Hand-over note after the visit to the school-kit rental firm

They lend robotics kits to schools and want a small two-wheel-drive robot rover that pupils steer from a phone. They expect to take 4,000 a year.

**Use.** It runs on classroom floors and carpet and must turn on the spot between desks. It carries 100 g of pupils' own parts on its deck and should reach 0.35 m/s on fresh cells. Drive power is 6 V from AA cells, which schools buy anywhere, and cruising on a smooth floor should take about 1.5 W. Teachers change the cells without tools. They also want a switch on top that stops the wheels but keeps the phone connected. The phone link must survive a jammed wheel and last a six-hour school day.

**Treatment.** Pupils hold the wheels, drive into walls and knock the rover off 0.75 m tables. Hair and dust get everywhere. Returned units go over a bench: a wheel should be changed in two minutes and a complete drive in fifteen, with hand tools.

**Must fit.**
- The compartment in their transport case is 180 x 120 mm and 120 mm high, with the rover ready to run.
- Ready to run it may weigh 350 g, without the pupils' parts.
- The controller and motor driver are boards in the Feather format, 50.8 x 22.9 mm, and must unplug.
- Their charging leads are Micro-USB.
- One lesson adds a 9 g micro servo at the nose to sweep a sensor. Its shaft must stand on the centre line.
- A later course will add two more drives of the same kind. Leave places and outputs for them.

**Money.** They compare us with throwaway toys. We need a works cost of about 45 euros with electronics, without AA cells.

Processes and suppliers are open.

**Design reasoning**

**What the floor and the pupils ask**

With its 100 g load the rover may weigh 0.45 kg. I expect 0.32 kg for the rover itself, so 0.42 kg, or 4.1 N, on the floor. Deep carpet might resist with a tenth of that, 0.4 N. On 60 mm wheels that is 0.2 × 0.03 = 0.006 N m each. Driving is easy; the hard cases are a wheel held by hand, a fall from a table and the repair bench.

Turning on the spot suggests two wheels that can run opposite ways and a loose third support. A fixed skid would scrub sideways on carpet at every turn. Driving four wheels from the start would double the motors and raise the stall current from 1.3 to 2.6 A. I take a swivel caster behind the nose.

**A folded deck**

The frame is one piece of 1.5 mm 5052-H32 aluminium, 156 x 74 x 25 mm, with both sides folded down. A moulded tray could do the job, but it needs a large tool and can crack in a fall, where aluminium dents. Laser cutting and two bends need no special tool at 4,000 a year, which helps the cost aim.

Each side has two lobes with windows of 23.5 x 13 mm, and screw holes 28 mm apart, the pattern of a 9 g servo. The rear pair takes the drives. The front pair is for the later course, with the caster unbolted, because its wheel would hit the extra motors. The same window is cut in the nose, 5.4 mm to the right, which puts a servo's shaft on the centre line.

**Drives in a servo's outline**

Continuous-rotation servos would drop into these windows, but each brings its own control electronics, and the driver board already sets the speed. I use plain brushed motors with our own gear train in a case of the same outline. One design serves both sides, so one set of moulds does too.

The motor runs at 10,100 rpm. Four spur pairs, 10:44, 14:40, 10:26 and 8:19, give 77.6 to 1, so the wheel turns at 130 rpm: π × 0.06 × 130 / 60 = 0.41 m/s. Stall torque is 0.147 N m, and I count on 0.04 N m lasting, against the 0.006 needed.

Each wheel can push 0.147 / 0.03 = 4.9 N, more than the loaded rover weighs. Against a wall the tyres therefore slip before the motors stall. A hand on the wheel is worse. The last pair then carries 0.147 / 0.0038 = 39 N. Face widths of 1.2, 2.1 and 4.2 mm give the last three pairs nearly the same load for their size, 23 to 25 N/mm². With a form factor of about 0.32, that is 72 to 79 MPa at the tooth roots. Acetal bears perhaps 90 MPa briefly, so the margin is thin. A slip clutch would protect the teeth, but it doesn't fit this case and costs money.

The middle pin is 1 mm thick and sees 44 N near its outer end. 44 × 7.35 × 2.4 / 9.75 = 80 N mm makes about 800 MPa, so the pins are ground and hardened steel. The 1.2 mm output pin is held at its inner end only, so its bending under a held wheel has to be tested.

The output shaft runs on a fixed 1.2 mm pin and in a plain bore of the cover. With 2 N on a wheel, the overhang puts about 5 N on that bore, which needs no ball bearing. A held wheel adds part of the tooth load, but then the shaft stands still. The cases are moulded in polycarbonate for knocks, with close seams against hair and dust. Four long screws hold each together.

**Wheels and caster**

The wheels are moulded ABS on a 21-tooth spline, each held by one screw. Silicone tyres, moulded 1.2 mm smaller in bore than the rim, stretch over a bead. They bring the width to 103 mm.

The caster's plate and fork are pressed from 1 mm steel, with sixteen 2.5 mm balls running directly between the pressed faces. Shouldered rivets keep the swivel and the axle free. The trail is 12 mm. As the rover reverses, the 31 mm wheel sweeps a radius of about 28 mm, and the sides stand 35.5 mm from the centre line.

**Where the cells go**

Four AA cells under the deck would have to form a block two by two, about 32 mm high with walls. That hangs to 9.5 mm above the floor, against 18 mm under the side lobes, and cells would be changed from beneath. I put them flat in an ABS box on an upper plate, where the switch is in reach. The lid is taped to the plate and the box snaps over it, so the teacher unsnaps the box, lifts it off and turns it over behind the rover. The supply leads make a loop of about 70 mm to allow that. Loose, it would stand above the box and catch on fingers, so an open clip on the box's rear wall pinches both leads and keeps the loop below the box's top. The teacher pulls them out by hand before lifting the box, and presses them back afterwards.

The plate stands on four 35 mm posts. The driver's terminals reach 26.2 mm above the deck and the lithium cell 30.2 mm, so 30 mm posts would be too short. Only the rear pair is screwed to the plate, so two screws open the electronics. On that pair alone the plate's front end would hang free. The front pair props it, screwed only to the deck because the battery box covers its tops.

**Boards and two supplies**

A carrier board on rubber feet has sockets for both Feather boards side by side. I set it 2.5 degrees askew, so that two opposite corner screws land in slots that the deck already has; set square in the same place, one would miss, and a post stands in the way of moving the board over.

A stalled motor pulls the AA cells down, so the controller gets its own 350 mAh lithium cell, charged over Micro-USB. At about 40 mA that lasts 350 / 40 = 8.8 h. It lies aslant on the controller's radio module and one header. On 30 mm posts its upper edge would come 0.2 mm above the underside of the upper plate, and in a fall a free front end could crush the pouch, which may burn. The 35 mm posts leave 5 - 0.2 = 4.8 mm above the cell, and the front pair keeps that end up. One slot there widens to 11 x 41 mm, so that a plate bent in a fall still spares the cell's upper edge.

The driver has four channels of 1.2 A; a stalled motor takes 0.65 A. Its logic runs from the controller's 3.3 V, so the wheels stop if the controller loses power. The box's slide switch cuts only the motor supply.

Each motor's leads leave through a notch in its case, which pinches them, and come up through deck slots to the front terminals. The supply leads leave the rear of the box, run through the clip, loop behind the box and pass under the plate to the driver.

**Assembly and the repair bench**

The caster, posts and carrier go on the bare deck first. Each finished gearmotor enters its window from inside and takes two screws and nuts. The boards plug in, then the motor leads and the lithium cell. The upper plate lies behind the rover while its leads are clamped, and is then screwed down, and the leads are pressed into their clip. The wheels go on last. To change a drive, the bench frees the supply leads from the clip and removes the wheel, the two plate screws, the motor's leads and two ear screws.

**Check against the brief**

- Compartment: met, at about 160 x 103 mm and 101 mm high, measured over the lead loop and the switch, against 180 x 120 mm and 120 mm.
- Mass: 322 g by estimate; to be weighed.
- Load and turning on the spot: met, the load at rest. The deck ahead of the upper plate is free for the 100 g, apart from the caster's screw ends, which stand up 5.5 mm. Even at the nose's tip the load pulls only 100 × 71 = 7,100 g mm about the caster wheel's contact, against the rover's 322 × 33 = 10,600. That leaves only (10,600 - 7,100) / 58 = 60 g on the two drive wheels, so hard stops and grip on carpet with it there are to be tested; if the rover tips or its wheels slip, the load's place must move back.
- Speed: to be tested with the output fuses fitted. Without them it is about 0.39 m/s on deep carpet with fresh cells. There it drops below target when the cells sag to about 5.4 V. Each motor draws about 0.14 A there, so an output fuse of perhaps 3 ohms takes 3 × 0.14 = 0.4 V, which leaves only 0.36 m/s on fresh cells and moves that point to about 5.8 V.
- Cruising power: the motors take 2 × 0.12 A × 6 V = 1.44 W free, and rolling adds a little. That is at the limit; to be tested.
- Phone link: separate from the motor supply, so a jammed wheel doesn't reach it. The school day is to be tested, with 8.8 h by estimate. So is the range, because the cell's protection board lies over the radio's aerial and the metal plate over both; if it is short, the cell must move off the aerial.
- Stop switch, cell change without tools, plug-in boards and charging lead: met.
- Nose servo: missed. Its place is there, with the shaft on the centre line, but it has to be worked out which of the two supplies can feed it and where its lead plugs in.
- Two more drives: places and outputs are there. All four stalled would draw 2.6 A, through a 1.5 A resettable fuse, which may trip, so its size must be worked out anew for that course. A slide switch for 2 A would be too weak for that, so it is one for 3 A.
- Held wheels: missed. Nothing limits a stalled motor's current or saves the teeth in a long stall. Its 0.65 × 6 = 3.9 W can overheat the closed case, so each driver output must get a resettable fuse that trips on a stall. Its size has to be found by test: it must carry the 0.14 A of deep carpet and trip well below the 0.65 A of a stall, and it costs some speed. It trips too late for the first peak on the teeth, to which a sudden grab adds the spinning rotor's energy. Repeated grabs must therefore be tested too, and the teeth made stronger if they break.
- Table falls: to be tested. I watch the overhung wheels and the upper plate, where only 3.4 mm of metal lies behind the post slot. If the plate bends as far as the lithium cell, it must be stiffened.
- Hair and dust: to be tested. The gear cases are closed, but the caster's balls and axle have no seals.
- Bench times: to be tested.
- Cost: not costed; parts, moulds and labour have to be added up against the 45 euros before release. The laser-cut frame, plain motors and one gearmotor for both sides serve it.

One more weak spot is mine. With the cells so high, I estimate the centre of mass 25 mm ahead of the axle and 62 mm up, so a start harder than 25 / 62 = 0.4 g lifts the nose. The software, still to be written, must therefore take at least 0.2 s to bring the motors from rest to full speed, or from full reverse to rest: 0.41 / 0.2 = 2.1 m/s², or 0.2 g.

**Motors to cook**

The model that follows still has unfused motor outputs, and no plug or supply for the nose servo. Both hold up its release.

design.py (build123d, millimetres) builds the pieces and their assembly, and ends with product, the parts list, where each made piece names the folder of its shop programs. Its other words: bodies: what moves as one, the first standing still; joins: how the copies of a body hold; joints: a tree, each at 0 in the pose drawn; holds_by: the pair that keeps a setting, or hand, or load; stops: copies that meet at the end of a range; couples: gears, screws, belts and cables; rolls: how it runs on the floor; cables: drawn only; order: each copy with the way it comes from, and how far; show: about six seconds of the product at work; along: threaded on before the wire is fixed; carries: the load of its use; yearly: how many are made in a year; spec: the ratings, loads, sizes and flows of such a product; turn: leaves its place by turning; drives: what moves each axis; tools: tool points with their payload. Part 1 of 2:

FILE: design.py
"""Two-wheel robot rover: a folded chassis, two micro gearmotors, a swivel caster, three boards and a battery box.

The nose points to -y, the robot's left is +x, and the chassis' rear edge lies at y = 0.
"""

import math

from build123d import *


DRAFT = 0.6
SLOPE = math.tan(math.radians(DRAFT))
SHUT_OFF = 4  # the lean of an edge along which a mould's halves shut on each other
M2_CLEAR, M3_CLEAR = 2.2, 3.2
LEAD_IN, DRILL_POINT = 0.3, math.tan(math.radians(59))

# Chassis
SHEET, BEND_R = 1.5, 1.5
CHASSIS_L, CHASSIS_W, CHASSIS_H = 156, 74, 25
FLANGE_L, FLANGE_WAIST = 127, 7.5
LOBE_TOP, LOBE_FOOT, LOBE_R, WAIST_R = 44, 34, 7, 2
LOBE_YS = (-LOBE_TOP / 2, -FLANGE_L + LOBE_TOP / 2)
WINDOW_L, WINDOW_W, WINDOW_DROP, EAR_PITCH = 23.5, 13, 13, 28  # micro servo, 9 g size
NOSE_W, NOSE_TIP_W, NOSE_KINK_Y, NOSE_KINK_R, NOSE_TIP_R = 60, 44.5, -136, 15, 2.5
NOSE_WINDOW_Y = -131.5
NOSE_SLOT = [(20.2, -136.5), (23.2, -136.5), (18.6, -149.5), (16.6, -146)]
SLOT_W, SLOT_R = 3.2, 0.4
CROSS_SLOT_Y, CROSS_SLOT_L, NOTCH_W, NOTCH_Y = -7.5, 58, 10.5, -13.7
FAN_YS, FAN_XS = (-30, -80), (27, 9)
PROP_HOLE = (20, -77)  # for the front standoffs
DECK_HALF = CHASSIS_W / 2 - SHEET - BEND_R

# Standoffs and top plate
POST_H, POST_AF, POST_PITCH, POST_CHAMFER = 35, 4.7, 54, 0.4
POST_THREAD, POST_THREAD_L, POST_DRILL, POST_DRILL_L = 3, 7, 2.5, 9
TOP_W, TOP_L, TOP_R, TOP_REAR_Y = 70, 82.5, 4, -2.5
TOP_SLOTS, TOP_SLOT_PITCH, TOP_SLOT_L = 7, 9.8, 62
RELIEF, RELIEF_Y = (11, 41), -39  # one slot widens over the lithium cell, so that a plate bent in a fall still spares its upper edge
TOP_Y = TOP_REAR_Y - TOP_L / 2
TAPE_W, TAPE_L, TAPE_T = 26, 60, 1

# Drive wheel and tyre; z runs outward from the tyre's inner face
TYRE_D, TYRE_W, TYRE_SHOULDER, TRACK_OUT = 60, 7.5, 1.2, 103
TREAD_RIBS, TREAD_GROOVE, TREAD_DEPTH = 160, 0.5, 0.35
RIM_D, RIM_BORE, RIM_INSET = 54.4, 48, 0.25
BEAD_H, BEAD_W = 0.8, 2
TYRE_STRETCH = 1.2  # the tyre's bore is moulded so much smaller than the rim
SPOKES, SPOKE_Z, SPOKE_T, SPOKE_WS, SPOKE_SLOT_WS = 5, 4.3, 2.5, (6.4, 4.6), (3, 1.8)
SPOKE_SLOT_RS, NAVE_R, NAVE_FILLET, RIM_FILLET = (10, 23.5), 9, 2, 1.2
NAVE_HOLE, NAVE_HOLE_R, NAVE_HOLE_AT = 1.6, 5.7, -18
HUB_D, SCREW_SEAT_D, SCREW_SEAT_Z = 8.6, 4.4, 5.4
WHEEL_CLOCK = 10  # spline teeth by which each wheel is set round
SPLINE_TEETH, SPLINE_D, SPLINE_ROOT, SPLINE_PLAY = 21, 4.8, 4.3, 0.04  # micro servo spline, 21 teeth

# Gearmotor; x runs along the case toward the output, z along the output from the cap's underside
CASE_L, CASE_W, CASE_R, CASE_WALL, CASE_EDGE = 22.8, 12.3, 0.8, 1.05, 0.3
CASE_FILLET, CASE_CORNER, PARTITION_FILLET = 0.5, 0.7, 0.55  # inside the middle case: at its floor, between its walls, beside its partition
CAP_TOP, CASE_SEAM, COVER_TOP, TURRET_TOP, SHAFT_TOP = 5.3, 14.4, 21.8, 26.2, 29.9
EAR_SPAN, EAR_Z, EAR_T, EAR_SLIT = 32.3, 15.5, 2.5, 1.1
TURRET_D, TURRET_LOBE_D, JOURNAL_D, JOURNAL_PLAY, RUN_PLAY = 11.6, 6.6, 5, 0.1, 0.04
TIE_XY, TIE_D, TIE_L, TIE_CLEAR, TIE_PILOT = (9.6, 4.25), 1.4, 18, 1.5, 1.15
TIE_SEAT_D, TIE_SEAT_Z, TIE_PAD_D, TIE_BOSS_D = 3, 1.2, 5, 3.2
LEAD_NOTCH = (2.6, 1.1)  # pinches the leads
CAP_TONGUE, CAP_TONGUE_X = (5, 1.1, 1.5), 4
PILOT_L, PILOT_X, PILOT_HS, PILOT_PLAY = 3, 6, (1.2, 2.4), 0.05  # heights at the output's end and at the motor's
MOTOR_D, MOTOR_AF, MOTOR_L, MOTOR_SHAFT, MOTOR_NOSE = 10, 8, 10.5, 0.8, (3.5, 1)
MOTOR_TAG_Y, MOTOR_TAG, MOTOR_BUSH_Z, MOTOR_EDGE = 2.4, (0.4, 1.2, 1.2), 0.4, 0.5
MOTOR_PLAY, NOSE_PLAY, MOTOR_PAD = 0.15, 0.02, (6, 3.2, 2.5)  # the foam pad is squeezed by a good quarter
CRUSH, CRUSH_W, CRUSH_L, CRUSH_Y = 0.04, 0.8, 3, 2
MOTOR_TOP = CASE_SEAM - CASE_WALL
MOTOR_Z = MOTOR_TOP - MOTOR_L
MIDDLE_PIN, MIDDLE_FOOT, MIDDLE_BOSS_D = 1, 11.5, 3.2
OUTPUT_PIN, OUTPUT_FOOT, OUTPUT_BOSS_D = 1.2, 9.5, 4
PIN_L, PIN_PLAY, PARTITION_H, THRUST_SEAT_D, THRUST_SEAT_H = 14, 0.01, 6, 3.6, 0.25
# Four spur stages as (module, pinion's teeth, wheel's teeth)
STAGES = [(0.2, 10, 44), (0.2, 14, 40), (0.3, 10, 26), (0.4, 8, 19)]
# Their teeth as (pressure angle, pinion's shift, pinion's addendum, wheel's addendum), the last three in modules
TOOTH_FORMS = [(25, 0.45, 1.3, 0.7), (25, 0.35, 1.25, 0.75), (28, 0.35, 1.2, 0.75), (28, 0.3, 1.15, 0.8)]
TIP_CLEAR, ROOT_ROUND, TOOTH_THINNING = 0.25, 0.3, 0.02  # the first two in modules
WHEEL_FACES, WHEEL_GAP, END_PLAY = [1, 1.2, 2.1, 4.2], 0.3, 0.05
GATES, GATE_RS, GATE_WELL, GATE_STUB = 3, [2.7, 2.7, 2.1, 2.1], (1.6, 0.3), (0.6, 0.2)  # a ring of gates for each wheel
PINION_L, PINION_GRIP, THRUST_D, SCREW_PILOT, SCREW_PILOT_L = 1.5, 0.04, 6.6, 1.6, 5.2
WHEEL_ZS = [CASE_SEAM + THRUST_SEAT_H + END_PLAY + WHEEL_GAP * k + sum(WHEEL_FACES[:k]) for k in range(4)]
PINION_Z = WHEEL_ZS[0] - 2 * END_PLAY
GEARS_TOP = WHEEL_ZS[3] + WHEEL_FACES[3] + WHEEL_GAP
MOTOR_X = -STAGES[0][0] * sum(STAGES[0][1:]) / 2
OUTPUT_X = STAGES[3][0] * sum(STAGES[3][1:]) / 2
RATIO = math.prod(wheel / pinion for _, pinion, wheel in STAGES)

# Heights and places in the product
AXLE_Z = TYRE_D / 2
DECK_Z = AXLE_Z + WINDOW_DROP
DRIVE_X = CHASSIS_W / 2 - SHEET - EAR_Z - EAR_T
HUB_Z = TRACK_OUT / 2 - TYRE_W - DRIVE_X
TOP_Z = DECK_Z + POST_H

# Caster; its plate, fork and rivet have z = 0 at the deck's underside
SWIVEL_Y, CASTER_HOLES, TRAIL = -97, (30, 24), 12
CASTER_T, CASTER_PLATE, CASTER_PLATE_R, CASTER_HOLE, CASTER_WAIST = 1, (38, 32), 4, 3.6, 1.5
BALL_D, BALLS, RACE_R, RACE_PLAY = 2.5, 16, 7, 0.03
CONE_DEPTH, CUP_DEPTH, RACE_FILLET, RACE_BACK_R = 1.2, 1, 1.2, 0.5
FORK_R, FORK_GAP, FORK_NECK_Y, FORK_CORNER, FORK_SKIRT = 13.5, 17.5, 8.5, 1.5, 6.5
FORK_CROWN_Y, FORK_EYE_R = 11, 4.5
KINGPIN_D, KINGPIN_TENON, KINGPIN_HEAD, KINGPIN_SET, RIVET_PLAY, SWIVEL_FLOAT = 5, 3.5, (8, 1.2), (5.5, 0.6), 0.25, 0.3
KINGPIN_HOLLOW = (2.5, 1.1)  # its diameter and its depth under the rolled head's face
AXLE_D, AXLE_HEAD, AXLE_SET = 4, (6.5, 1.2), (5.4, 0.7)
AXLE_TENON, AXLE_HOLLOW = 3.2, (2.2, 1.2)  # the hollow as its diameter and its depth under the rolled head's face
ROLLER_D, ROLLER_W, ROLLER_CROWN, ROLLER_EDGE = 31, 14, 0.2, 1
ROLLER_HUB, ROLLER_WALL = (8, 17), 2
CUP_FLOOR = -CASTER_T - BALL_D - RACE_PLAY
CROWN_Z = CUP_FLOOR + CUP_DEPTH
ROLLER_Z = ROLLER_D / 2 - (DECK_Z - SHEET)

# Battery box; z = 0 under its lid, y = 0 at its rear face
BOX_W, BOX_L, BOX_H, BOX_R, BOX_EDGE, BOX_SEAM, BOX_REAR_Y = 64, 68.5, 19.3, 4, 0.6, 8.6, -16
BOX_WALL, BOX_REAR_WALL, BOX_RIB, BOX_GAP = 1.5, 2.2, 1, 0.1
BOX_FILLET = BOX_WALL / 2  # inside corners
LATCH_X, LATCH_W, LATCH_H, LATCH_T = 16.4, 7.6, 3.8, 1.15
NUB_W, NUB_H, NUB_OUT = 3.4, 1.9, 0.6
STOP_T, STOP_L, STOP_H, STOP_RAMP = 1.5, 5, 5.8, (2.8, 4.3)
HOOK_WINDOW, HOOK_W, HOOK_H, HOOK_L = (5, 2.6), 4.4, 1.5, 4.5
LEAD_HOLE, LEAD_HOLE_AT = 3.8, (-24.5, 14)
BULKHEAD_Y, BULKHEAD_FOOT, BULKHEAD_SLOT = -9.5, 4, (3.6, 7.5)
LEAD_GRIP, LEAD_GRIP_X, LEAD_GRIP_FOOT = 1, -18, 10.8
LOOP_CLIP_X, LOOP_CLIP_W, LOOP_CLIP_H, LOOP_SLOT, LOOP_LIP = -3, 4, 4.8, 1.1, 1.2
DIVIDER_FOOT, LIP_W, LIP_FOOT, CONTACT_SLOT, SADDLE_PITCH = 12.6, 2.8, 8.8, 1, 30
CELL_D, CELL_L, CELL_PITCH = 14.3, 50.3, 15  # IEC LR6
CONTACT_T, CONTACT_W, CONTACT_H, CONTACT_R, BUTTON_D, BUTTON_H = 0.4, 13.6, 13.85, 2, 2.2, 1.1
BARB, BARB_RISE, BARB_INSET, BARB_DROP = (1.5, 6.7), 8, 1.85, 1.3
SOLDER_TAG, SOLDER_TAG_Y, SHEAR_GAP = (1.6, 2.6), -3, 0.02
SPRING_D, SPRING_WIRE, SPRING_COILS, SPRING_FREE = 5.5, 0.5, 3, 7.6
SWITCH_AT, SWITCH_BODY, SWITCH_KNOB, SWITCH_THROW, SWITCH_OUT = (19.7, -6), (11, 5, 5), 3, 3, 1.5
SWITCH_TAG, SWITCH_TAG_PITCH = (0.5, 1.4, 2.5), 3
CEILING = BOX_H - BOX_WALL
CELL_Z = BOX_H / 2
CELL_XS = [CELL_PITCH * (k - 1.5) for k in range(4)]
BAY_YS = (BULKHEAD_Y - BOX_WALL, -BOX_L + BOX_WALL)
SPRING_L = BAY_YS[0] - BAY_YS[1] - 2 * CONTACT_T - BUTTON_H - CELL_L
CONTACT_FOOT = CEILING - BOX_FILLET - CONTACT_H

# Boards, to the Feather standard; x runs from the USB end to the front, y toward the 12-way row
PITCH, BOARD_L, BOARD_W, BOARD_T, BOARD_R = 2.54, 50.8, 22.86, 1.6, 2.54
MOUNT_XY, MOUNT_HOLE, PIN_HOLE, HEADER_PIN, CONTACT_GRIP = (22.86, 8.89), 2.5, 1, 0.64, 0.02
ROWS = {16: (0, -4 * PITCH), 12: (2 * PITCH, 4 * PITCH)}
WING_Y, CARRIER_W, PROTO_GRID = 11.75, 47, (16, 7)
CARRIER_SCREW_X, CARRIER_SKEW = 21, 2.5  # set askew, so that two corner holes meet the deck's slots
FOOT_D, FOOT_H, FOOT_X, WASHER = 8, 3.2, 15, (5, 0.3)
SOCKET_H, SOCKET_DEPTH, SOCKET_TAIL, SPACER_H, STACK_GAP = 8.5, 6, 3, 2.5, 1.3
TERMINAL_PITCH, TERMINAL_DEPTH, TERMINAL_H, TERMINAL_HOLE, TERMINAL_WIRE_Z = 3.5, 7, 8.8, 1.2, 2.8
CLAMP, CLAMP_FOOT, CLAMP_MOUTH, CLAMP_SCREW = (2.6, 5.6, 4.4), 0.8, 1.9, (2, 3.6, 2.6, 1.4)
TERMINAL_X = (BOARD_L - TERMINAL_DEPTH) / 2
# Terminal blocks as (x, y, the way that the mouth faces): M1 to M4, then the supply
TERMINALS = [(TERMINAL_X, TERMINAL_PITCH, 0), (TERMINAL_X, -TERMINAL_PITCH, 0), (-TERMINAL_X, -TERMINAL_PITCH, 180), (-TERMINAL_X, TERMINAL_PITCH, 180), (-14.5, 7.6, -90)]
PLUG_L, PLUG_PIN_L = 12, 5
USB, USB_X = (5.6, 7.5, 2.7), -23.2  # USB Micro-B
JST, JST_AT, JST_PLUG = (7.9, 6, 5.5), (-15.4, 7.7), (5.8, 6.8, 4.4)  # JST PH, two ways
RADIO, RADIO_CAN, RADIO_X = (16, 10, 0.8), (10.5, 8.6, 1.4), 17.2
LIPO, LIPO_HEAD_L, LIPO_EDGE, LIPO_X, LIPO_GAP = (31, 19.6, 5.2), 5, 2.2, 5.7, 0.4  # pouch cell 552035
CELL_TAPE, CELL_TAPE_SINK = (29, 17), 0.4
CARRIER_Z = DECK_Z + FOOT_H
SOCKET_TOP = BOARD_T + SOCKET_H
MOTOR_WIRE, SUPPLY_WIRE, CELL_WIRE = 1.2, 1.4, 1.1

UP = (Align.CENTER, Align.CENTER, Align.MIN)
DOWN = (Align.CENTER, Align.CENTER, Align.MAX)
SIDES = (1, -1)


def polar(radius, degrees):
    return radius * math.cos(math.radians(degrees)), radius * math.sin(math.radians(degrees))


def mirrored(points):
    """An outline from its half at +x."""
    return [*points, *((-x, y) for x, y in reversed(points))]


def corners(x, y):
    return [(sx * x, sy * y) for sx in SIDES for sy in SIDES]


def outline(points, plane=Plane.XY):
    """A polygon on a plane; a third number rounds that corner."""
    with BuildSketch(plane) as shape:
        with BuildLine():
            Polyline([p[:2] for p in points], close=True)
        make_face()
        for x, y, radius in (p for p in points if len(p) > 2):
            fillet(shape.vertices().sort_by_distance((x, y, 0))[0], radius)
    return shape.sketch


def drafted(length, width, z0, z1, at=(0, 0), radius=0):
    """A block that has its size at z0 and narrows toward z1 by the draft."""
    with BuildPart() as block:
        with BuildSketch(Plane((*at, z0), x_dir=(1, 0, 0), z_dir=(0, 0, z1 - z0))):
            RectangleRounded(length, width, radius) if radius else Rectangle(length, width)
        extrude(amount=abs(z1 - z0), taper=DRAFT)
    return block.part


def post(diameter, z0, z1, at=(0, 0)):
    """A round boss that has its size at z0 and narrows toward z1 by the draft."""
    with BuildPart() as boss:
        with Locations(Plane((*at, z0), x_dir=(1, 0, 0), z_dir=(0, 0, z1 - z0))):
            Cone(diameter / 2, diameter / 2 - SLOPE * abs(z1 - z0), abs(z1 - z0), align=UP)
    return boss.part


# ---------------------------------------------------------------- frame


def servo_window():
    with BuildSketch() as window:
        RectangleRounded(WINDOW_L, WINDOW_W, SLOT_R)
        with GridLocations(EAR_PITCH, 0, 2, 1):
            Circle(M2_CLEAR / 2)
    return window.sketch


def deck_face():
    """The flat between the two bends, with the nose."""
    edge = [(DECK_HALF, 0), (DECK_HALF, -FLANGE_L), (NOSE_W / 2, -FLANGE_L, SLOT_R), (NOSE_W / 2, NOSE_KINK_Y, NOSE_KINK_R), (NOSE_TIP_W / 2, -CHASSIS_L, NOSE_TIP_R)]
    rear, front = CROSS_SLOT_Y + SLOT_W / 2, CROSS_SLOT_Y - SLOT_W / 2
    cross_slot = mirrored([(CROSS_SLOT_L / 2, rear), (CROSS_SLOT_L / 2, front), (NOTCH_W / 2, front), (NOTCH_W / 2, NOTCH_Y)])
    nose_slot = [*mirrored(NOSE_SLOT[:3])[:-1], *((-x, y) for x, y in (NOSE_SLOT[0], NOSE_SLOT[3])), NOSE_SLOT[3]]
    fan = [[(side * x + way * SLOT_W / 2, y) for way, (x, y) in zip((1, 1, -1, -1), [*zip(FAN_XS, FAN_YS), *zip(FAN_XS[::-1], FAN_YS[::-1])])] for side in (1, 0, -1)]
    with BuildSketch() as deck:
        add(outline([*edge, *((-x, *rest) for x, *rest in reversed(edge))]))
        for slot in (cross_slot, nose_slot, *fan):
            add(outline([(*p, SLOT_R) for p in slot]), mode=Mode.SUBTRACT)
        with Locations((-OUTPUT_X, NOSE_WINDOW_Y)):  # a sensor servo's shaft would stand on the centre line
            add(servo_window(), mode=Mode.SUBTRACT)
        with Locations(*caster_holes(), *mirrored([PROP_HOLE])):
            Circle(M3_CLEAR / 2, mode=Mode.SUBTRACT)
    return deck.sketch


def caster_holes():
    return [(x, SWIVEL_Y + y) for x, y in corners(CASTER_HOLES[0] / 2, CASTER_HOLES[1] / 2)]


def flange_face():
    """A side flange below its bend, in y and in z from the deck's top."""
    top, (rear, front) = -SHEET - BEND_R, LOBE_YS
    lobe = lambda y: [(y + LOBE_FOOT / 2, -CHASSIS_H, LOBE_R), (y - LOBE_FOOT / 2, -CHASSIS_H, LOBE_R)]
    waist = [(rear - LOBE_TOP / 2, -FLANGE_WAIST, WAIST_R), (front + LOBE_TOP / 2, -FLANGE_WAIST, WAIST_R)]
    with BuildSketch() as flange:
        add(outline([(0, top), (0, -FLANGE_WAIST, LOBE_R), *lobe(rear), *waist, *lobe(front), (-FLANGE_L, -FLANGE_WAIST, LOBE_R), (-FLANGE_L, top)]))
        with Locations([(y, -WINDOW_DROP) for y in LOBE_YS]):
            add(servo_window(), mode=Mode.SUBTRACT)
    return flange.sketch


def make_chassis():
    with BuildPart() as chassis:
        with BuildSketch(Plane.YZ.offset(CHASSIS_W / 2 - SHEET)):
            add(flange_face())
        extrude(amount=SHEET, dir=(1, 0, 0))
        with BuildSketch(Plane.XZ):
            with Locations((DECK_HALF, -SHEET - BEND_R)):
                Circle(BEND_R + SHEET)
                Circle(BEND_R, mode=Mode.SUBTRACT)
                Rectangle(BEND_R + SHEET, BEND_R + SHEET, align=Align.MIN, mode=Mode.INTERSECT)
        extrude(amount=FLANGE_L, dir=(0, -1, 0))
        mirror(about=Plane.YZ)
        extrude(deck_face(), SHEET, dir=(0, 0, -1))
    return chassis.part


def top_plate_face():
    with BuildSketch() as plate:
        RectangleRounded(TOP_W, TOP_L, TOP_R)
        with GridLocations(0, 2 * (CROSS_SLOT_Y - TOP_Y), 1, 2):
            RectangleRounded(CROSS_SLOT_L + 1, SLOT_W, SLOT_R, mode=Mode.SUBTRACT)
        with GridLocations(TOP_SLOT_PITCH, 0, TOP_SLOTS, 1):
            RectangleRounded(SLOT_W, TOP_SLOT_L, SLOT_R, mode=Mode.SUBTRACT)
        with Locations((2 * TOP_SLOT_PITCH, RELIEF_Y - TOP_Y)):
            RectangleRounded(*RELIEF, SHEET, mode=Mode.SUBTRACT)
    return plate.sketch


def make_top_plate():
    with BuildPart() as plate:
        extrude(top_plate_face(), SHEET)
    return plate.part


def make_standoff():
    flat, corner = POST_AF / 2, POST_AF / 2 + POST_CHAMFER
    point = POST_DRILL / 2 / DRILL_POINT
    hole = [(POST_THREAD / 2, 0), (POST_THREAD / 2, POST_THREAD_L), (POST_DRILL / 2, POST_THREAD_L), (POST_DRILL / 2, POST_DRILL_L), (0, POST_DRILL_L + point)]
    half = [*hole[::-1], (flat, 0), (corner, POST_CHAMFER)]
    with BuildPart() as standoff:
        with BuildSketch():
            RegularPolygon(flat, 6, major_radius=False)
        extrude(amount=POST_H)
        revolve(outline([*half, *((r, POST_H - z) for r, z in reversed(half))], Plane.XZ), Axis.Z, mode=Mode.INTERSECT)
    return standoff.part


def foam(length, width, thickness):
    with BuildPart() as pad:
        with BuildSketch():
            RectangleRounded(length, width, TAPE_T)
        extrude(amount=thickness)
    return pad.part


def make_tape():
    return foam(TAPE_W, TAPE_L, TAPE_T)


# ---------------------------------------------------------------- gearmotor


def gear_radii(stage, wheel):
    """Pitch, tip and root radius of a stage's wheel (1) or pinion (0)."""
    module, *teeth = STAGES[stage]
    addenda, pitch = TOOTH_FORMS[stage][2:], module * teeth[wheel] / 2
    return pitch, pitch + module * addenda[wheel], pitch - module * (addenda[not wheel] + TIP_CLEAR)


def gear_face(stage, wheel):
    """Involute teeth with round roots; each flank is one arc through three points of the involute. A wheel's tooth faces its pinion's gap."""
    module, teeth = STAGES[stage][0], STAGES[stage][1 + wheel]
    angle, shift = math.radians(TOOTH_FORMS[stage][0]), TOOTH_FORMS[stage][1] * SIDES[wheel]
    pitch, tip, root = gear_radii(stage, wheel)
    base, foot = pitch * math.cos(angle), root + ROOT_ROUND * module
    involute = lambda r: math.sqrt((r / base) ** 2 - 1) - math.acos(base / r)
    half = lambda r: math.degrees((math.pi / 2 + 2 * shift * math.tan(angle) - TOOTH_THINNING / module) / teeth + involute(pitch) - involute(r))
    low, step = max(base + 0.01, foot), 360 / teeth
    flank = (low, (2 * low + tip) / 3, tip)
    with BuildLine() as tooth:
        ThreePointArc([polar(r, -half(r)) for r in flank])
        Line(polar(tip, -half(tip)), polar(tip, half(tip)))
        ThreePointArc([polar(r, half(r)) for r in flank[::-1]])
        ThreePointArc(polar(foot, half(low)), polar(root, step / 2), polar(foot, step - half(low)))
        for turn in (half(low), step - half(low)) if low > foot else ():
            Line(polar(low, turn), polar(foot, turn))
    clock = (0 if stage == 2 else 180) + (0 if wheel else 180 + step / 2)
    with BuildSketch() as gear:
        make_face([edge.rotate(Axis.Z, clock + k * step) for k in range(teeth) for edge in tooth.edges()])
    return gear.sketch


def spline_face(play=0):
    step = 360 / SPLINE_TEETH
    tooth = ((SPLINE_ROOT, -0.38), (SPLINE_D, -0.14), (SPLINE_D, 0.14), (SPLINE_ROOT, 0.38))
    return outline([polar(d / 2 + play, step * (k + share)) for k in range(SPLINE_TEETH) for d, share in tooth])


def bore(diameter, mouth, end, at=(0, 0)):
    """A hole from z = mouth to z = end, with a lead-in at its mouth."""
    radius, depth = diameter / 2, abs(end - mouth)
    with BuildPart() as hole:
        revolve(outline([(0, 0), (radius + LEAD_IN, 0), (radius, LEAD_IN), (radius, depth), (0, depth)], Plane.XZ), Axis.Z)
    return Plane((*at, mouth), x_dir=(1, 0, 0), z_dir=(0, 0, end - mouth)) * hole.part


def gear_wheel(stage):
    """A toothed disc with wells in its underside, in which the stubs of its pin gates stay sunk"""
    with BuildPart() as disc:
        extrude(gear_face(stage, 1), WHEEL_FACES[stage])
        with PolarLocations(GATE_RS[stage], GATES):
            Cylinder(GATE_WELL[0] / 2, GATE_WELL[1], align=UP, mode=Mode.SUBTRACT)
            with Locations((0, 0, GATE_WELL[1])):
                Cylinder(GATE_STUB[0] / 2, GATE_STUB[1], align=DOWN)
    return disc.part


def compound_gear(stage, pin):
    """The wheel of one stage with the pinion of the next on top of it; a collar on the pinion keeps toothed faces apart"""
    face, top = WHEEL_FACES[stage], WHEEL_FACES[stage] + WHEEL_GAP + WHEEL_FACES[stage + 1]
    with BuildPart() as gear:
        add(gear_wheel(stage))
        extrude(Plane.XY.offset(face) * gear_face(stage + 1, 0), top - face)
        with Locations((0, 0, top)):
            Cylinder(gear_radii(stage + 1, 0)[2] - END_PLAY, WHEEL_GAP - END_PLAY, align=UP)
        add(bore(pin + RUN_PLAY, 0, top + WHEEL_GAP), mode=Mode.SUBTRACT)
    return gear.part


def make_first_gear():
    return compound_gear(0, MIDDLE_PIN)


def make_second_gear():
    return compound_gear(1, OUTPUT_PIN)


def make_third_gear():
    return compound_gear(2, MIDDLE_PIN)


def make_output_gear():
    base, face = WHEEL_ZS[3], WHEEL_FACES[3]
    with BuildPart() as gear:
        add(gear_wheel(3))
        with Locations((0, 0, face)):
            Cylinder(THRUST_D / 2, WHEEL_GAP - 2 * END_PLAY, align=UP)
            Cylinder(JOURNAL_D / 2, TURRET_TOP + 2 * END_PLAY - base - face, align=UP)
        extrude(Plane.XY.offset(face) * spline_face(), SHAFT_TOP - base - face)
        # The bore's floor bears on the pin's end, which takes a push on the wheel past the other gears
        add(bore(OUTPUT_PIN + RUN_PLAY, 0, OUTPUT_FOOT + PIN_L - base), mode=Mode.SUBTRACT)
        add(bore(SCREW_PILOT, SHAFT_TOP - base, SHAFT_TOP - base - SCREW_PILOT_L), mode=Mode.SUBTRACT)
    return gear.part


def make_pinion():
    with BuildPart() as pinion:
        extrude(gear_face(0, 0), PINION_L)
        Hole((MOTOR_SHAFT - PINION_GRIP) / 2)
    return pinion.part


def case_room(z0, z1, wall=CASE_WALL):
    return drafted(CASE_L - 2 * wall, CASE_W - 2 * wall, z0, z1, radius=CASE_R / 2)


def corner_seats(diameter):
    """Round about each case screw, and open toward its corner."""
    with BuildSketch() as seats:
        with Locations(corners(TIE_XY[0] + diameter / 2, TIE_XY[1] + diameter / 2)):
            RectangleRounded(2 * diameter, 2 * diameter, diameter / 2)
    return seats.sketch


def make_gear_cover():
    ceiling, turret = COVER_TOP - CASE_WALL, (OUTPUT_X, 0)
    with BuildPart() as room:  # the gears' room, less the bosses for the screws
        add(case_room(CASE_SEAM, ceiling))
        add(post(TURRET_D - 2 * CASE_WALL, ceiling, GEARS_TOP, turret))
        add(post(TURRET_LOBE_D - 2 * CASE_WALL, ceiling, GEARS_TOP))
        for x, y in corners(*TIE_XY):
            add(post(TIE_BOSS_D, GEARS_TOP, CASE_SEAM, (x, y)), mode=Mode.SUBTRACT)
    with BuildPart() as cover:
        add(drafted(CASE_L, CASE_W, EAR_Z, COVER_TOP, radius=CASE_R))
        add(drafted(CASE_L, CASE_W, EAR_Z, CASE_SEAM, radius=CASE_R))
        add(drafted(EAR_SPAN, CASE_W, EAR_Z, EAR_Z + EAR_T, radius=CASE_R))
        add(post(TURRET_D, COVER_TOP, TURRET_TOP, turret))
        add(post(TURRET_LOBE_D, COVER_TOP, TURRET_TOP))
        fillet(cover.edges().group_by(Axis.Z)[-1], CASE_EDGE)
        add(room.part, mode=Mode.SUBTRACT)
        with BuildSketch(Plane.XY.offset(EAR_Z)):
            with PolarLocations(EAR_PITCH / 2, 2):
                Circle(M2_CLEAR / 2)
                Rectangle(EAR_SPAN - EAR_PITCH, EAR_SLIT, align=(Align.MIN, Align.CENTER))
        extrude(amount=EAR_T, mode=Mode.SUBTRACT)
        for at in corners(*TIE_XY):
            add(post(TIE_PILOT, CASE_SEAM, TIE_SEAT_Z + TIE_L + 0.8, at), mode=Mode.SUBTRACT)
        add(bore(MIDDLE_PIN + PIN_PLAY, GEARS_TOP, MIDDLE_FOOT + PIN_L + END_PLAY), mode=Mode.SUBTRACT)
        add(bore(JOURNAL_D + JOURNAL_PLAY, GEARS_TOP, TURRET_TOP, turret), mode=Mode.SUBTRACT)
    return cover.part


def pilot_lug(height):
    """A lug that lies against the cover's wall at x = 0, with a lead-in"""
    lead_in = LEAD_IN + 0.1
    with BuildPart() as lug:
        extrude(outline([(0, 0), (0, height - lead_in), (-lead_in, height), (-CASE_WALL, height), (-CASE_WALL, 0)], Plane.XZ), PILOT_L / 2, both=True)
    return lug.part


def crush_rib(wall):
    """A rib from a wall at x = wall to just inside the motor's flat, with a ramp that leads the motor in"""
    crest, foot = MOTOR_AF / 2 - CRUSH, MOTOR_TOP - CRUSH_L
    with BuildPart() as rib:
        extrude(outline([(wall, MOTOR_TOP), (crest, MOTOR_TOP), (crest, foot), (wall, foot - CRUSH_L)], Plane.XZ), CRUSH_W / 2, both=True)
    return rib.part


def middle_room(partition):
    """The middle case's inside, less the motor's partition and the bosses of the two pins; floor, walls and partition meet in fillets"""
    thick = CASE_WALL + 0.1
    with BuildPart() as pocket:  # the motor has play all round
        add(post(MOTOR_D + 2 * MOTOR_PLAY + SLOPE * (MOTOR_TOP - CAP_TOP), CAP_TOP, MOTOR_TOP, (MOTOR_X, 0)))
        fillet(pocket.edges().sort_by(Axis.Z)[-1], CASE_FILLET)
        add(drafted(MOTOR_AF / 2, 2 * CASE_W, CAP_TOP, MOTOR_TOP, (MOTOR_X, 0)), mode=Mode.INTERSECT)
    with BuildPart() as room:
        add(drafted(CASE_L - 2 * CASE_WALL, CASE_W - 2 * CASE_WALL, CAP_TOP, MOTOR_TOP, radius=CASE_CORNER))
        add(drafted(thick, CASE_W, MOTOR_TOP, MOTOR_TOP - PARTITION_H, (MOTOR_X + partition + thick / 2, 0)), mode=Mode.SUBTRACT)
        fillet([e for e in room.edges() if abs(e.length - PARTITION_H) < 0.01], PARTITION_FILLET)
        for x, foot, boss in ((0, MIDDLE_FOOT, MIDDLE_BOSS_D), (OUTPUT_X, OUTPUT_FOOT, OUTPUT_BOSS_D)):
            add(split(post(boss, MOTOR_TOP, foot - CASE_WALL, (x, 0)), Plane.YZ.offset(MOTOR_X + partition + CASE_WALL / 2), mode=Mode.PRIVATE), mode=Mode.SUBTRACT)
        fillet(room.edges().group_by(Axis.Z)[-1], CASE_FILLET)
        add(pocket.part)
    return room.part


def make_middle_case():
    inner, partition = (CASE_L / 2 - CASE_WALL, CASE_W / 2 - CASE_WALL), MOTOR_AF / 2 + MOTOR_PLAY
    first_seat, second_seat = (z - END_PLAY for z in WHEEL_ZS[:2])
    with BuildPart() as case:
        add(drafted(CASE_L, CASE_W, CAP_TOP, CASE_SEAM, radius=CASE_R))
        # Six lugs pilot the cover, the tall ones before the middle pin meets it
        for side, height in zip(SIDES, PILOT_HS):
            with Locations(Pos(side * (inner[0] - PILOT_PLAY), 0, CASE_SEAM) * Rot(0, 0, 90 - 90 * side), *(Pos(side * PILOT_X, way * (inner[1] - PILOT_PLAY), CASE_SEAM) * Rot(0, 0, 90 * way) for way in SIDES)):
                add(pilot_lug(height))
        # Thrust seats for the first two gears lie inside their rings of gates, and lift them clear of the floor; the second is cut back where the first wheel passes
        add(post(THRUST_SEAT_D, CASE_SEAM, first_seat))
        with BuildSketch(Plane.XY.offset(CASE_SEAM)):
            with Locations((OUTPUT_X, 0)):
                Circle(THRUST_SEAT_D / 2)
            split(bisect_by=Plane.YZ.offset(OUTPUT_X - OUTPUT_PIN / 4))
        extrude(amount=second_seat - CASE_SEAM)
        add(middle_room(partition), mode=Mode.SUBTRACT)
        # Four ribs, on the partition and the end wall, key the motor by its flats
        for turn, wall in ((0, partition + 0.1), (180, inner[0] + MOTOR_X)):
            with Locations([Pos(MOTOR_X, side * CRUSH_Y) * Rot(0, 0, turn) for side in SIDES]):
                add(crush_rib(wall))
        for x, pin, foot, seat in ((0, MIDDLE_PIN, MIDDLE_FOOT, first_seat), (OUTPUT_X, OUTPUT_PIN, OUTPUT_FOOT, second_seat)):
            add(bore(pin + PIN_PLAY, seat, foot, (x, 0)), mode=Mode.SUBTRACT)
        add(bore(MOTOR_NOSE[0] + NOSE_PLAY, MOTOR_TOP, CASE_SEAM, (MOTOR_X, 0)), mode=Mode.SUBTRACT)
        with Locations(corners(*TIE_XY)):
            Hole(TIE_CLEAR / 2)
    return case.part


def make_end_cap():
    length, thick, reach = CAP_TONGUE
    tongue_y = (CASE_W - thick) / 2 - CASE_WALL - 0.05
    with BuildPart() as cap:
        add(drafted(CASE_L, CASE_W, CAP_TOP, 0, radius=CASE_R))
        fillet(cap.edges().group_by(Axis.Z)[0], CASE_EDGE)
        add(case_room(CAP_TOP, CASE_WALL), mode=Mode.SUBTRACT)
        # Corner pads seat the screws, clear of the motor; two tongues pilot the cap in the case
        with BuildSketch(Plane.XY.offset(CASE_WALL)):
            with Locations(corners(*TIE_XY)):
                Circle(TIE_PAD_D / 2)
            Rectangle(CASE_L - CASE_WALL, CASE_W - CASE_WALL, mode=Mode.INTERSECT)
        extrude(amount=TIE_SEAT_Z)
        for side in SIDES:
            add(drafted(length + 0.2, thick + 0.7, CASE_WALL, CAP_TOP, (CAP_TONGUE_X, side * (tongue_y + 0.25))))
            add(drafted(length, thick, CAP_TOP, CAP_TOP + reach, (CAP_TONGUE_X, side * tongue_y)))
        extrude(corner_seats(TIE_SEAT_D), TIE_SEAT_Z, mode=Mode.SUBTRACT)
        with Locations(corners(*TIE_XY)):
            Hole(TIE_CLEAR / 2)
        with Locations((CASE_L / 2, 0, CAP_TOP)):
            Box(4 * CASE_WALL, *LEAD_NOTCH, align=DOWN, mode=Mode.SUBTRACT)
    return cap.part


def make_motor_can():
    """Can, magnets, bushes and brush plate of the bought motor."""
    with BuildPart() as can:
        with BuildSketch():
            Circle(MOTOR_D / 2)
            Rectangle(MOTOR_AF, MOTOR_D, mode=Mode.INTERSECT)
        extrude(amount=MOTOR_L)
        fillet(can.edges().group_by(Axis.Z)[-1], MOTOR_EDGE)
        Cylinder(MOTOR_NOSE[0] / 2, MOTOR_L + MOTOR_NOSE[1], align=UP)
        with GridLocations(0, 2 * MOTOR_TAG_Y, 1, 2):
            Box(*MOTOR_TAG, align=DOWN)
        with Locations((0, 0, 1.2)):
            Cylinder(MOTOR_AF / 2 - 0.6, MOTOR_L - 1.8, align=UP, mode=Mode.SUBTRACT)
        with Locations((0, 0, MOTOR_BUSH_Z)):
            Cylinder(MOTOR_SHAFT / 2 + 0.005, 2 * MOTOR_L, align=UP, mode=Mode.SUBTRACT)
    return can.part


def make_motor_pad():
    """Foam on the cap's floor, which presses a long or a short motor against its seat"""
    return foam(*MOTOR_PAD)


def make_motor_rotor():
    """Three-pole armature, commutator and shaft of the bought motor"""
    with BuildPart() as rotor:
        with BuildSketch(Plane.XY.offset(3.6)):
            Circle(MOTOR_AF / 2 - 0.8)
            with PolarLocations(MOTOR_AF / 2 - 1.2, 3):
                Rectangle(2.4, 0.8, mode=Mode.SUBTRACT)
        extrude(amount=MOTOR_L - 5)
        with Locations((0, 0, 1.3)):
            Cylinder(1.1, MOTOR_L - 2, align=UP)
        with Locations((0, 0, PINION_Z + PINION_L - MOTOR_Z)):
            Cylinder(MOTOR_SHAFT / 2, PINION_Z + PINION_L - MOTOR_Z - MOTOR_BUSH_Z - 2 * END_PLAY, align=DOWN)
    return rotor.part


# ---------------------------------------------------------------- drive wheel


def rim_seat():
    """The rim's outside with its bead, in radius and z."""
    seat, lean = RIM_D / 2, SLOPE * 2 * TYRE_W / 3
    low, high = (TYRE_W - BEAD_W) / 2, (TYRE_W + BEAD_W) / 2
    return [(seat - lean, RIM_INSET), (seat, low), (seat + BEAD_H, low + 0.3), (seat + BEAD_H, high - 0.3), (seat, high), (seat - lean, TYRE_W - RIM_INSET)]


def make_wheel():
    bore, lean, socket = RIM_BORE / 2, SLOPE * TYRE_W, SHAFT_TOP - HUB_Z
    taper = lambda radii, widths: [(r, way * w / 2) for way, pairs in ((1, zip(radii, widths)), (-1, zip(radii[::-1], widths[::-1]))) for r, w in pairs]
    with BuildPart() as wheel:
        revolve(outline([*rim_seat(), (bore + lean, TYRE_W - RIM_INSET, 0.4), (bore, SPOKE_Z), (bore + lean, RIM_INSET, 0.4)], Plane.XZ), Axis.Z)
        with BuildSketch(Plane.XY.offset(SPOKE_Z)) as spokes:
            Circle(bore + 2)
            Circle(bore + 2 * lean, mode=Mode.SUBTRACT)
            Circle(NAVE_R)
            with PolarLocations(0, SPOKES):
                add(outline(taper((NAVE_R - 2, bore + 1), SPOKE_WS)))
            for radius, blend in ((NAVE_R, NAVE_FILLET), (bore + 2 * lean, RIM_FILLET)):
                fillet([v for v in spokes.vertices() if abs(math.hypot(v.X, v.Y) - radius) < 0.01 and abs(v.Y) > 0.01], blend)
            with PolarLocations(0, SPOKES):
                add(outline([(*p, 0.6) for p in taper(SPOKE_SLOT_RS, SPOKE_SLOT_WS)]), mode=Mode.SUBTRACT)
            with PolarLocations(NAVE_HOLE_R, 2, NAVE_HOLE_AT):
                Circle(NAVE_HOLE / 2, mode=Mode.SUBTRACT)
        extrude(amount=SPOKE_T)
        add(post(HUB_D, SPOKE_Z, 0))
        extrude(spline_face(SPLINE_PLAY), socket, mode=Mode.SUBTRACT)
        Cone(SPLINE_D / 2 + 0.3, SPLINE_ROOT / 2 - 0.1, 0.65, align=UP, mode=Mode.SUBTRACT)
        with Locations((0, 0, SPOKE_Z + SPOKE_T)):
            CounterBoreHole(M2_CLEAR / 2, SCREW_SEAT_D / 2, SPOKE_Z + SPOKE_T - SCREW_SEAT_Z)
    return wheel.part


def make_tyre():
    seat, tread = [(r - TYRE_STRETCH / 2, z) for r, z in rim_seat()], TYRE_D / 2
    with BuildPart() as tyre:
        revolve(outline([(seat[0][0], 0), *seat[1:-1], (seat[-1][0], TYRE_W), (tread, TYRE_W, TYRE_SHOULDER), (tread, 0, TYRE_SHOULDER)], Plane.XZ), Axis.Z)
        with BuildSketch():
            with PolarLocations(tread, TREAD_RIBS, 180 / TREAD_RIBS):
                Rectangle(2 * TREAD_DEPTH, TREAD_GROOVE)
        extrude(amount=TYRE_W, mode=Mode.SUBTRACT)
    return tyre.part


# ---------------------------------------------------------------- caster


def dish(foot, top, depth, floor_r, rim_r):
    """What a pressed dish takes away under a face at z = top: a flat floor out to foot, then a wall at 45 degrees."""
    rim = foot + depth + rim_r / 2
    profile = [(0, top - depth), (foot, top - depth, floor_r), (foot + depth, top, rim_r), (rim, top), (rim, top + CASTER_T / 2), (0, top + CASTER_T / 2)]
    with BuildPart() as form:
        revolve(outline(profile, Plane.XZ), Axis.Z)
    return form.part


RACE_SET = (BALL_D / 2 + RACE_PLAY) * math.tan(math.radians(22.5))
SKIN_SET = CASTER_T * math.tan(math.radians(22.5))


def cone_faces():
    """Upper and lower face of the plate's cone, which is the inner race"""
    foot = RACE_R - RACE_SET - CONE_DEPTH
    return dish(foot - SKIN_SET, 0, CONE_DEPTH, RACE_BACK_R, RACE_FILLET + CASTER_T), dish(foot, -CASTER_T, CONE_DEPTH, RACE_BACK_R + CASTER_T, RACE_FILLET)


def groove(top, grown, floor_r, rim_r):
    """What a pressed ring groove takes away under a face at z = top: walls at 45 degrees to both sides of the balls' track."""
    foot, floor = RACE_SET + grown, top - CUP_DEPTH
    rim = foot + CUP_DEPTH + rim_r / 2
    half = [(foot, floor, floor_r), (foot + CUP_DEPTH, top, rim_r), (rim, top), (rim, top + CASTER_T / 2)]
    with BuildPart() as form:
        revolve(outline([(RACE_R + side * r, *rest) for side in SIDES for r, *rest in half[::side]], Plane.XZ), Axis.Z)
    return form.part


def cup_faces():
    """Upper and lower face of the fork's groove, which is the outer race and holds the balls until the plate is on"""
    return groove(CROWN_Z, 0, RACE_FILLET, RACE_BACK_R + CASTER_T), groove(CROWN_Z - CASTER_T, SKIN_SET, RACE_FILLET + CASTER_T, RACE_BACK_R)


def caster_plate_face():
    width, length = CASTER_PLATE
    chord = length - 2 * CASTER_PLATE_R - 2
    waist_r = chord**2 / (8 * CASTER_WAIST) + CASTER_WAIST / 2
    with BuildSketch() as plate:
        RectangleRounded(width, length, CASTER_PLATE_R)
        with GridLocations(width + 2 * (waist_r - CASTER_WAIST), 0, 2, 1):
            Circle(waist_r, mode=Mode.SUBTRACT)
    return plate.sketch


def make_caster_plate():
    upper, lower = cone_faces()
    with BuildPart() as plate:
        extrude(caster_plate_face(), CASTER_T, dir=(0, 0, -1))
        add(lower)
        add(upper, mode=Mode.SUBTRACT)
        with GridLocations(*CASTER_HOLES, 2, 2):
            Hole(CASTER_HOLE / 2)
        Hole((KINGPIN_TENON + 0.1) / 2)
    return plate.part


def fork_body(inset, depth, reach):
    """The drawn shell's outside (inset 0) or inside: round at the front, necked in to the two legs behind."""
    step = FORK_R - FORK_GAP / 2 - CASTER_T
    turn = 2 * math.atan(step / FORK_NECK_Y)
    neck_r = FORK_NECK_Y / (2 * math.sin(turn))
    radius, leg = FORK_R - inset, FORK_R - step - inset
    middle = (FORK_R - step / 2 - inset * math.cos(turn), FORK_NECK_Y / 2 - inset * math.sin(turn))
    with BuildPart() as body:
        with BuildSketch(Plane.XY.offset(CROWN_Z - inset)):
            with BuildLine():
                ThreePointArc((-radius, 0), (0, -radius), (radius, 0))
                for side in SIDES:
                    RadiusArc((side * radius, 0), (side * middle[0], middle[1]), -side * (neck_r - inset))
                    RadiusArc((side * middle[0], middle[1]), (side * leg, FORK_NECK_Y), side * (neck_r + inset))
                Polyline((leg, FORK_NECK_Y), (leg, reach), (-leg, reach), (-leg, FORK_NECK_Y))
            make_face()
        extrude(amount=depth - inset, dir=(0, 0, -1))
        fillet([e for e in body.edges().group_by(Axis.Z)[-1] if e.center().Y < reach - 0.1], FORK_CORNER + CASTER_T - inset)
    return body.part


def make_caster_fork():
    upper, lower = cup_faces()
    depth, reach, skirt = CROWN_Z - ROLLER_Z + 2 * FORK_EYE_R, TRAIL + 2 * FORK_EYE_R, CROWN_Z - FORK_SKIRT
    heel, toe = TRAIL + FORK_EYE_R, ROLLER_Z - FORK_EYE_R
    flank = [(-FORK_R - 1, 0), (-FORK_R - 1, skirt), (-7, skirt, 4), (0, skirt - 11, 20), (TRAIL - 3, toe, FORK_EYE_R), (heel, toe, FORK_EYE_R), (heel, skirt - 8, 8), (FORK_CROWN_Y, skirt + 2, 3), (FORK_CROWN_Y, 0)]
    with BuildPart() as fork:
        add(fork_body(0, depth, reach))
        add(fork_body(CASTER_T, depth, reach), mode=Mode.SUBTRACT)
        add(lower)
        add(upper, mode=Mode.SUBTRACT)
        extrude(outline(flank, Plane.YZ), FORK_R + 1, both=True, mode=Mode.INTERSECT)
        Hole((KINGPIN_D + RIVET_PLAY) / 2)
        for side, diameter in zip(SIDES, (AXLE_TENON, AXLE_D)):
            with Locations(Plane((0, TRAIL, ROLLER_Z), z_dir=(side, 0, 0))):
                Cylinder((diameter + 0.1) / 2, FORK_R, align=UP, mode=Mode.SUBTRACT)
    return fork.part

KINGPIN_SHOULDER = -CONE_DEPTH - CROWN_Z + SWIVEL_FLOAT
AXLE_GRIP = FORK_GAP + 2 * CASTER_T
AXLE_STEPS = [(AXLE_D, AXLE_GRIP - CASTER_T), (AXLE_TENON, CASTER_T)]


def rivet(head, steps, set_head=None, hollow=None):
    """A rivet with its made head under z = 0; steps are (diameter, length), and the set head follows them. hollow: (diameter, depth), drilled in its tail."""
    with BuildPart() as pin:
        Cylinder(head[0] / 2, head[1], align=DOWN)
        chamfer(pin.edges().sort_by(Axis.Z)[0], head[1] / 3)
        z = 0
        for diameter, length in [*steps, set_head] if set_head else steps:
            with Locations((0, 0, z)):
                Cylinder(diameter / 2, length, align=UP)
            z += length
        chamfer(pin.edges().sort_by(Axis.Z)[-1], LEAD_IN)
        if hollow:
            radius, floor = hollow[0] / 2, z - hollow[1]
            revolve(outline([(0, z), (radius, z), (radius, floor), (0, floor - radius / DRILL_POINT)], Plane.XZ), Axis.Z, mode=Mode.SUBTRACT)
    return pin.part


def make_kingpin():
    """A semi-tubular rivet: its hollow tail rolls over the plate, and its shoulder keeps its size, so that the fork swivels freely"""
    return rivet(KINGPIN_HEAD, [(KINGPIN_D, KINGPIN_SHOULDER), (KINGPIN_TENON, CASTER_T)], KINGPIN_SET, KINGPIN_HOLLOW)


def make_caster_axle():
    """A semi-tubular rivet: its shoulder keeps the legs apart, and its hollow tail rolls over well before the shank would yield."""
    return rivet(AXLE_HEAD, AXLE_STEPS, AXLE_SET, AXLE_HOLLOW)


def make_caster_wheel():
    tread, side, (hub_d, hub_l), web = ROLLER_D / 2, ROLLER_W / 2, ROLLER_HUB, ROLLER_WALL / 2
    bore, lean = AXLE_D / 2 + 0.1, 0.15
    half = [(bore, 0), (tread, 0), (tread - ROLLER_CROWN, side, ROLLER_EDGE), (tread - ROLLER_WALL, side), (tread - ROLLER_WALL - lean, web, web), (hub_d / 2 + lean, web, web), (hub_d / 2, hub_l / 2), (bore + 0.4, hub_l / 2), (bore + 0.1, hub_l / 2 - 0.3)]
    with BuildPart() as wheel:
        revolve(outline(half, Plane.XZ), Axis.Z)
        mirror(about=Plane.XY)
    return wheel.part


# ---------------------------------------------------------------- battery box


def box_prism(inset, rear, front, lean=DRAFT):
    """The box's section, widest at the seam, inset all round and drawn out from y = rear to y = front; its sides lean below the seam."""
    half, radius, low, high = BOX_W / 2 - inset, BOX_R - inset, inset, BOX_H - inset
    side = [(half - math.tan(math.radians(lean)) * (BOX_SEAM - low), low, radius), (half, BOX_SEAM), (half - SLOPE * (high - BOX_SEAM), high, radius)]
    with BuildPart() as prism:
        extrude(outline([*side, *((-x, *rest) for x, *rest in reversed(side))], Plane.XZ.offset(-rear)), rear - front, dir=(0, -1, 0))
    return prism.part


def box_skin():
    with BuildPart() as skin:
        add(box_prism(0, 0, -BOX_L))
        fillet([e for k in (0, -1) for e in skin.edges().group_by(Axis.Y)[k]], BOX_EDGE)
    return skin.part


def across(points):
    """A profile in y and z, drawn right across the box."""
    with BuildPart() as bar:
        extrude(outline(points, Plane.YZ), BOX_W, both=True)
    return bar.part


def end_edges(room, end):
    """Where a room's front (0) or rear (-1) wall meets its sides and its floor or ceiling."""
    return [e for e in room.faces().sort_by(Axis.Y)[end].edges() if abs(e.center().Z - BOX_SEAM) > BOX_GAP]


def latch_face(gap):
    half, top = LATCH_W / 2 + gap, BOX_SEAM + LATCH_H + gap
    return outline(mirrored([(half, BOX_SEAM), (half - 0.1, top)]))


def saddles(z, way):
    """Two ribs across the bay, on which the cells lie"""
    with BuildPart() as ribs:
        with BuildSketch(Plane.XY.offset(z)):
            with Locations((0, sum(BAY_YS) / 2)):
                with GridLocations(0, SADDLE_PITCH, 1, 2):
                    Rectangle(3.5 * CELL_PITCH, BOX_RIB)
        extrude(amount=way * (CELL_Z - CELL_D / 2 - BOX_WALL - 2 * BOX_GAP))
    return ribs.part


def box_room(rear, front):
    """A room of the box between two cross walls, which stand at y = rear and y = front under its ceiling; its corners are round"""
    lean = SLOPE * CEILING
    with BuildPart() as room:
        add(box_prism(BOX_WALL, 0, -BOX_L))
        add(across([(rear + lean, 0), (rear, CEILING), (front, CEILING), (front - lean, 0)]), mode=Mode.INTERSECT)
        split(bisect_by=Plane.XY.offset(BOX_SEAM))
        fillet([*end_edges(room, 0), *end_edges(room, -1)], BOX_FILLET)
    return room.part


def make_battery_box():
    rear, front = BAY_YS
    lean, rib, edge = SLOPE * CEILING, BOX_RIB + 0.1, CELL_XS[-1] + CONTACT_W / 2
    with BuildPart() as bulkhead:
        add(box_prism(BOX_WALL / 2, 0, -BOX_L))
        split(bisect_by=Plane.XY.offset(BOX_SEAM))
        add(box_prism(BOX_WALL + BOX_GAP, 0, -BOX_L, SHUT_OFF))
        add(drafted(BOX_W, BOX_WALL, CEILING, BULKHEAD_FOOT, (0, BULKHEAD_Y - BOX_WALL / 2)), mode=Mode.INTERSECT)
    with BuildPart() as box:
        add(box_skin())
        add(across([(1, -1), (1, BOX_SEAM), (front - SLOPE * (CEILING - BOX_SEAM), BOX_SEAM), (front - lean - SLOPE, -1)]), mode=Mode.SUBTRACT)
        for ends in ((-BOX_REAR_WALL, BULKHEAD_Y), BAY_YS):
            add(box_room(*ends), mode=Mode.SUBTRACT)
        # The bulkhead carries the rear contacts, passes their tags and pilots the lid
        add(bulkhead.part)
        for x in (CELL_XS[0], CELL_XS[-1]):
            add(drafted(BULKHEAD_SLOT[0], 2 * BOX_WALL, 0, BULKHEAD_SLOT[1], (x, BULKHEAD_Y - BOX_WALL / 2)), mode=Mode.SUBTRACT)
        for x in (-CELL_PITCH, 0, CELL_PITCH):
            add(drafted(rib - 0.05, rear - front - 2 * CONTACT_SLOT - rib, CEILING, DIVIDER_FOOT, (x, (rear + front) / 2)))
        # Both edges of each contact slide behind a lip, into which its barbs bite
        for wall, way, webs in ((rear, -1, (-CELL_PITCH, CELL_PITCH)), (front, 1, (0,))):
            lip_y, web_y = wall + way * (CONTACT_SLOT + rib / 2), wall + way * CONTACT_SLOT / 2
            for x in webs:
                add(drafted(CELL_PITCH - CONTACT_W + 2 * LIP_W, rib, CEILING, LIP_FOOT, (x, lip_y)))
                add(drafted(rib, CONTACT_SLOT + rib, CEILING, LIP_FOOT, (x, web_y)))
            for side in SIDES:
                add(drafted(2 * LIP_W, rib, CEILING, LIP_FOOT, (side * edge, lip_y)) & box_prism(BOX_WALL / 2, 0, -BOX_L))
                add(drafted(BOX_WALL, CONTACT_SLOT + rib, CEILING, DIVIDER_FOOT, (side * (edge + BOX_WALL / 2 + BOX_GAP), web_y)))
        for side in SIDES:
            x = SWITCH_AT[0] + side * (SWITCH_BODY[0] + BOX_RIB + 0.1) / 2
            add(drafted(BOX_RIB, -BULKHEAD_Y - BOX_RIB, CEILING, CEILING - 3, (x, BULKHEAD_Y / 2 - BOX_RIB)))
        grip = BULKHEAD_Y + LEAD_GRIP  # a rib pinches both leads against the bulkhead
        add(drafted(rib, -grip - BOX_RIB, CEILING, LEAD_GRIP_FOOT, (LEAD_GRIP_X, (grip - BOX_RIB) / 2)))
        add(saddles(CEILING, -1))
        with Locations((*SWITCH_AT, BOX_H)):
            Box(SWITCH_KNOB + SWITCH_THROW + 0.4, SWITCH_KNOB + 0.4, BOX_WALL, align=DOWN, mode=Mode.SUBTRACT)
        with BuildSketch(Plane.XZ):
            with GridLocations(2 * LATCH_X, 0, 2, 1):
                add(latch_face(BOX_GAP))
        extrude(amount=LATCH_T + BOX_GAP / 2, dir=(0, -1, 0), mode=Mode.SUBTRACT)
        floor, top = -LATCH_T - BOX_GAP / 2, BOX_SEAM + NUB_H
        for side in SIDES:  # each nub has a long ramp below, and one of 45 degrees above that lets go at a firm pull
            nub = [(floor, BOX_SEAM + BOX_GAP), (floor + NUB_OUT, top - NUB_OUT - 0.2), (floor + NUB_OUT, top - NUB_OUT), (floor, top)]
            extrude(outline(nub, Plane.YZ.offset(side * LATCH_X)), NUB_W / 2, both=True)
        with Locations([(side * LATCH_X, -BOX_L, BOX_WALL - BOX_GAP) for side in SIDES]):
            Box(HOOK_WINDOW[0], 2 * BOX_WALL, HOOK_WINDOW[1], align=UP, mode=Mode.SUBTRACT)
        # An open clip pinches the loop of both leads against the rear wall, and lets them go upward by hand
        lip, crest = LOOP_SLOT + LOOP_LIP, BOX_SEAM + LOOP_CLIP_H
        clip = [(-BOX_WALL, BOX_SEAM), (lip, BOX_SEAM), (lip - lean, crest), (LOOP_SLOT + lean, crest, LEAD_IN), (LOOP_SLOT, BOX_SEAM + LOOP_LIP), (-BOX_WALL, BOX_SEAM + LOOP_LIP)]
        extrude(outline(clip, Plane.YZ.offset(LOOP_CLIP_X)), LOOP_CLIP_W / 2, both=True)
        with Locations(Plane((LEAD_HOLE_AT[0], 0, LEAD_HOLE_AT[1]), z_dir=(0, 1, 0))):
            Cylinder(LEAD_HOLE / 2, 2 * BOX_REAR_WALL, mode=Mode.SUBTRACT)
    return box.part


def lid_room():
    """The lid's inside: its sides lean, since the mould shuts along them at the open end, and its rear corners are round"""
    with BuildPart() as room:
        add(box_prism(BOX_WALL, 0, -2 * BOX_L, SHUT_OFF))
        add(across([(-BOX_WALL, 0), (-BOX_WALL + SLOPE * BOX_H, BOX_H), (-2 * BOX_L, BOX_H), (-2 * BOX_L, 0)]), mode=Mode.INTERSECT)
        split(bisect_by=Plane.XY.offset(BOX_SEAM), keep=Keep.BOTTOM)
        fillet(end_edges(room, -1), BOX_FILLET)
    return room.part
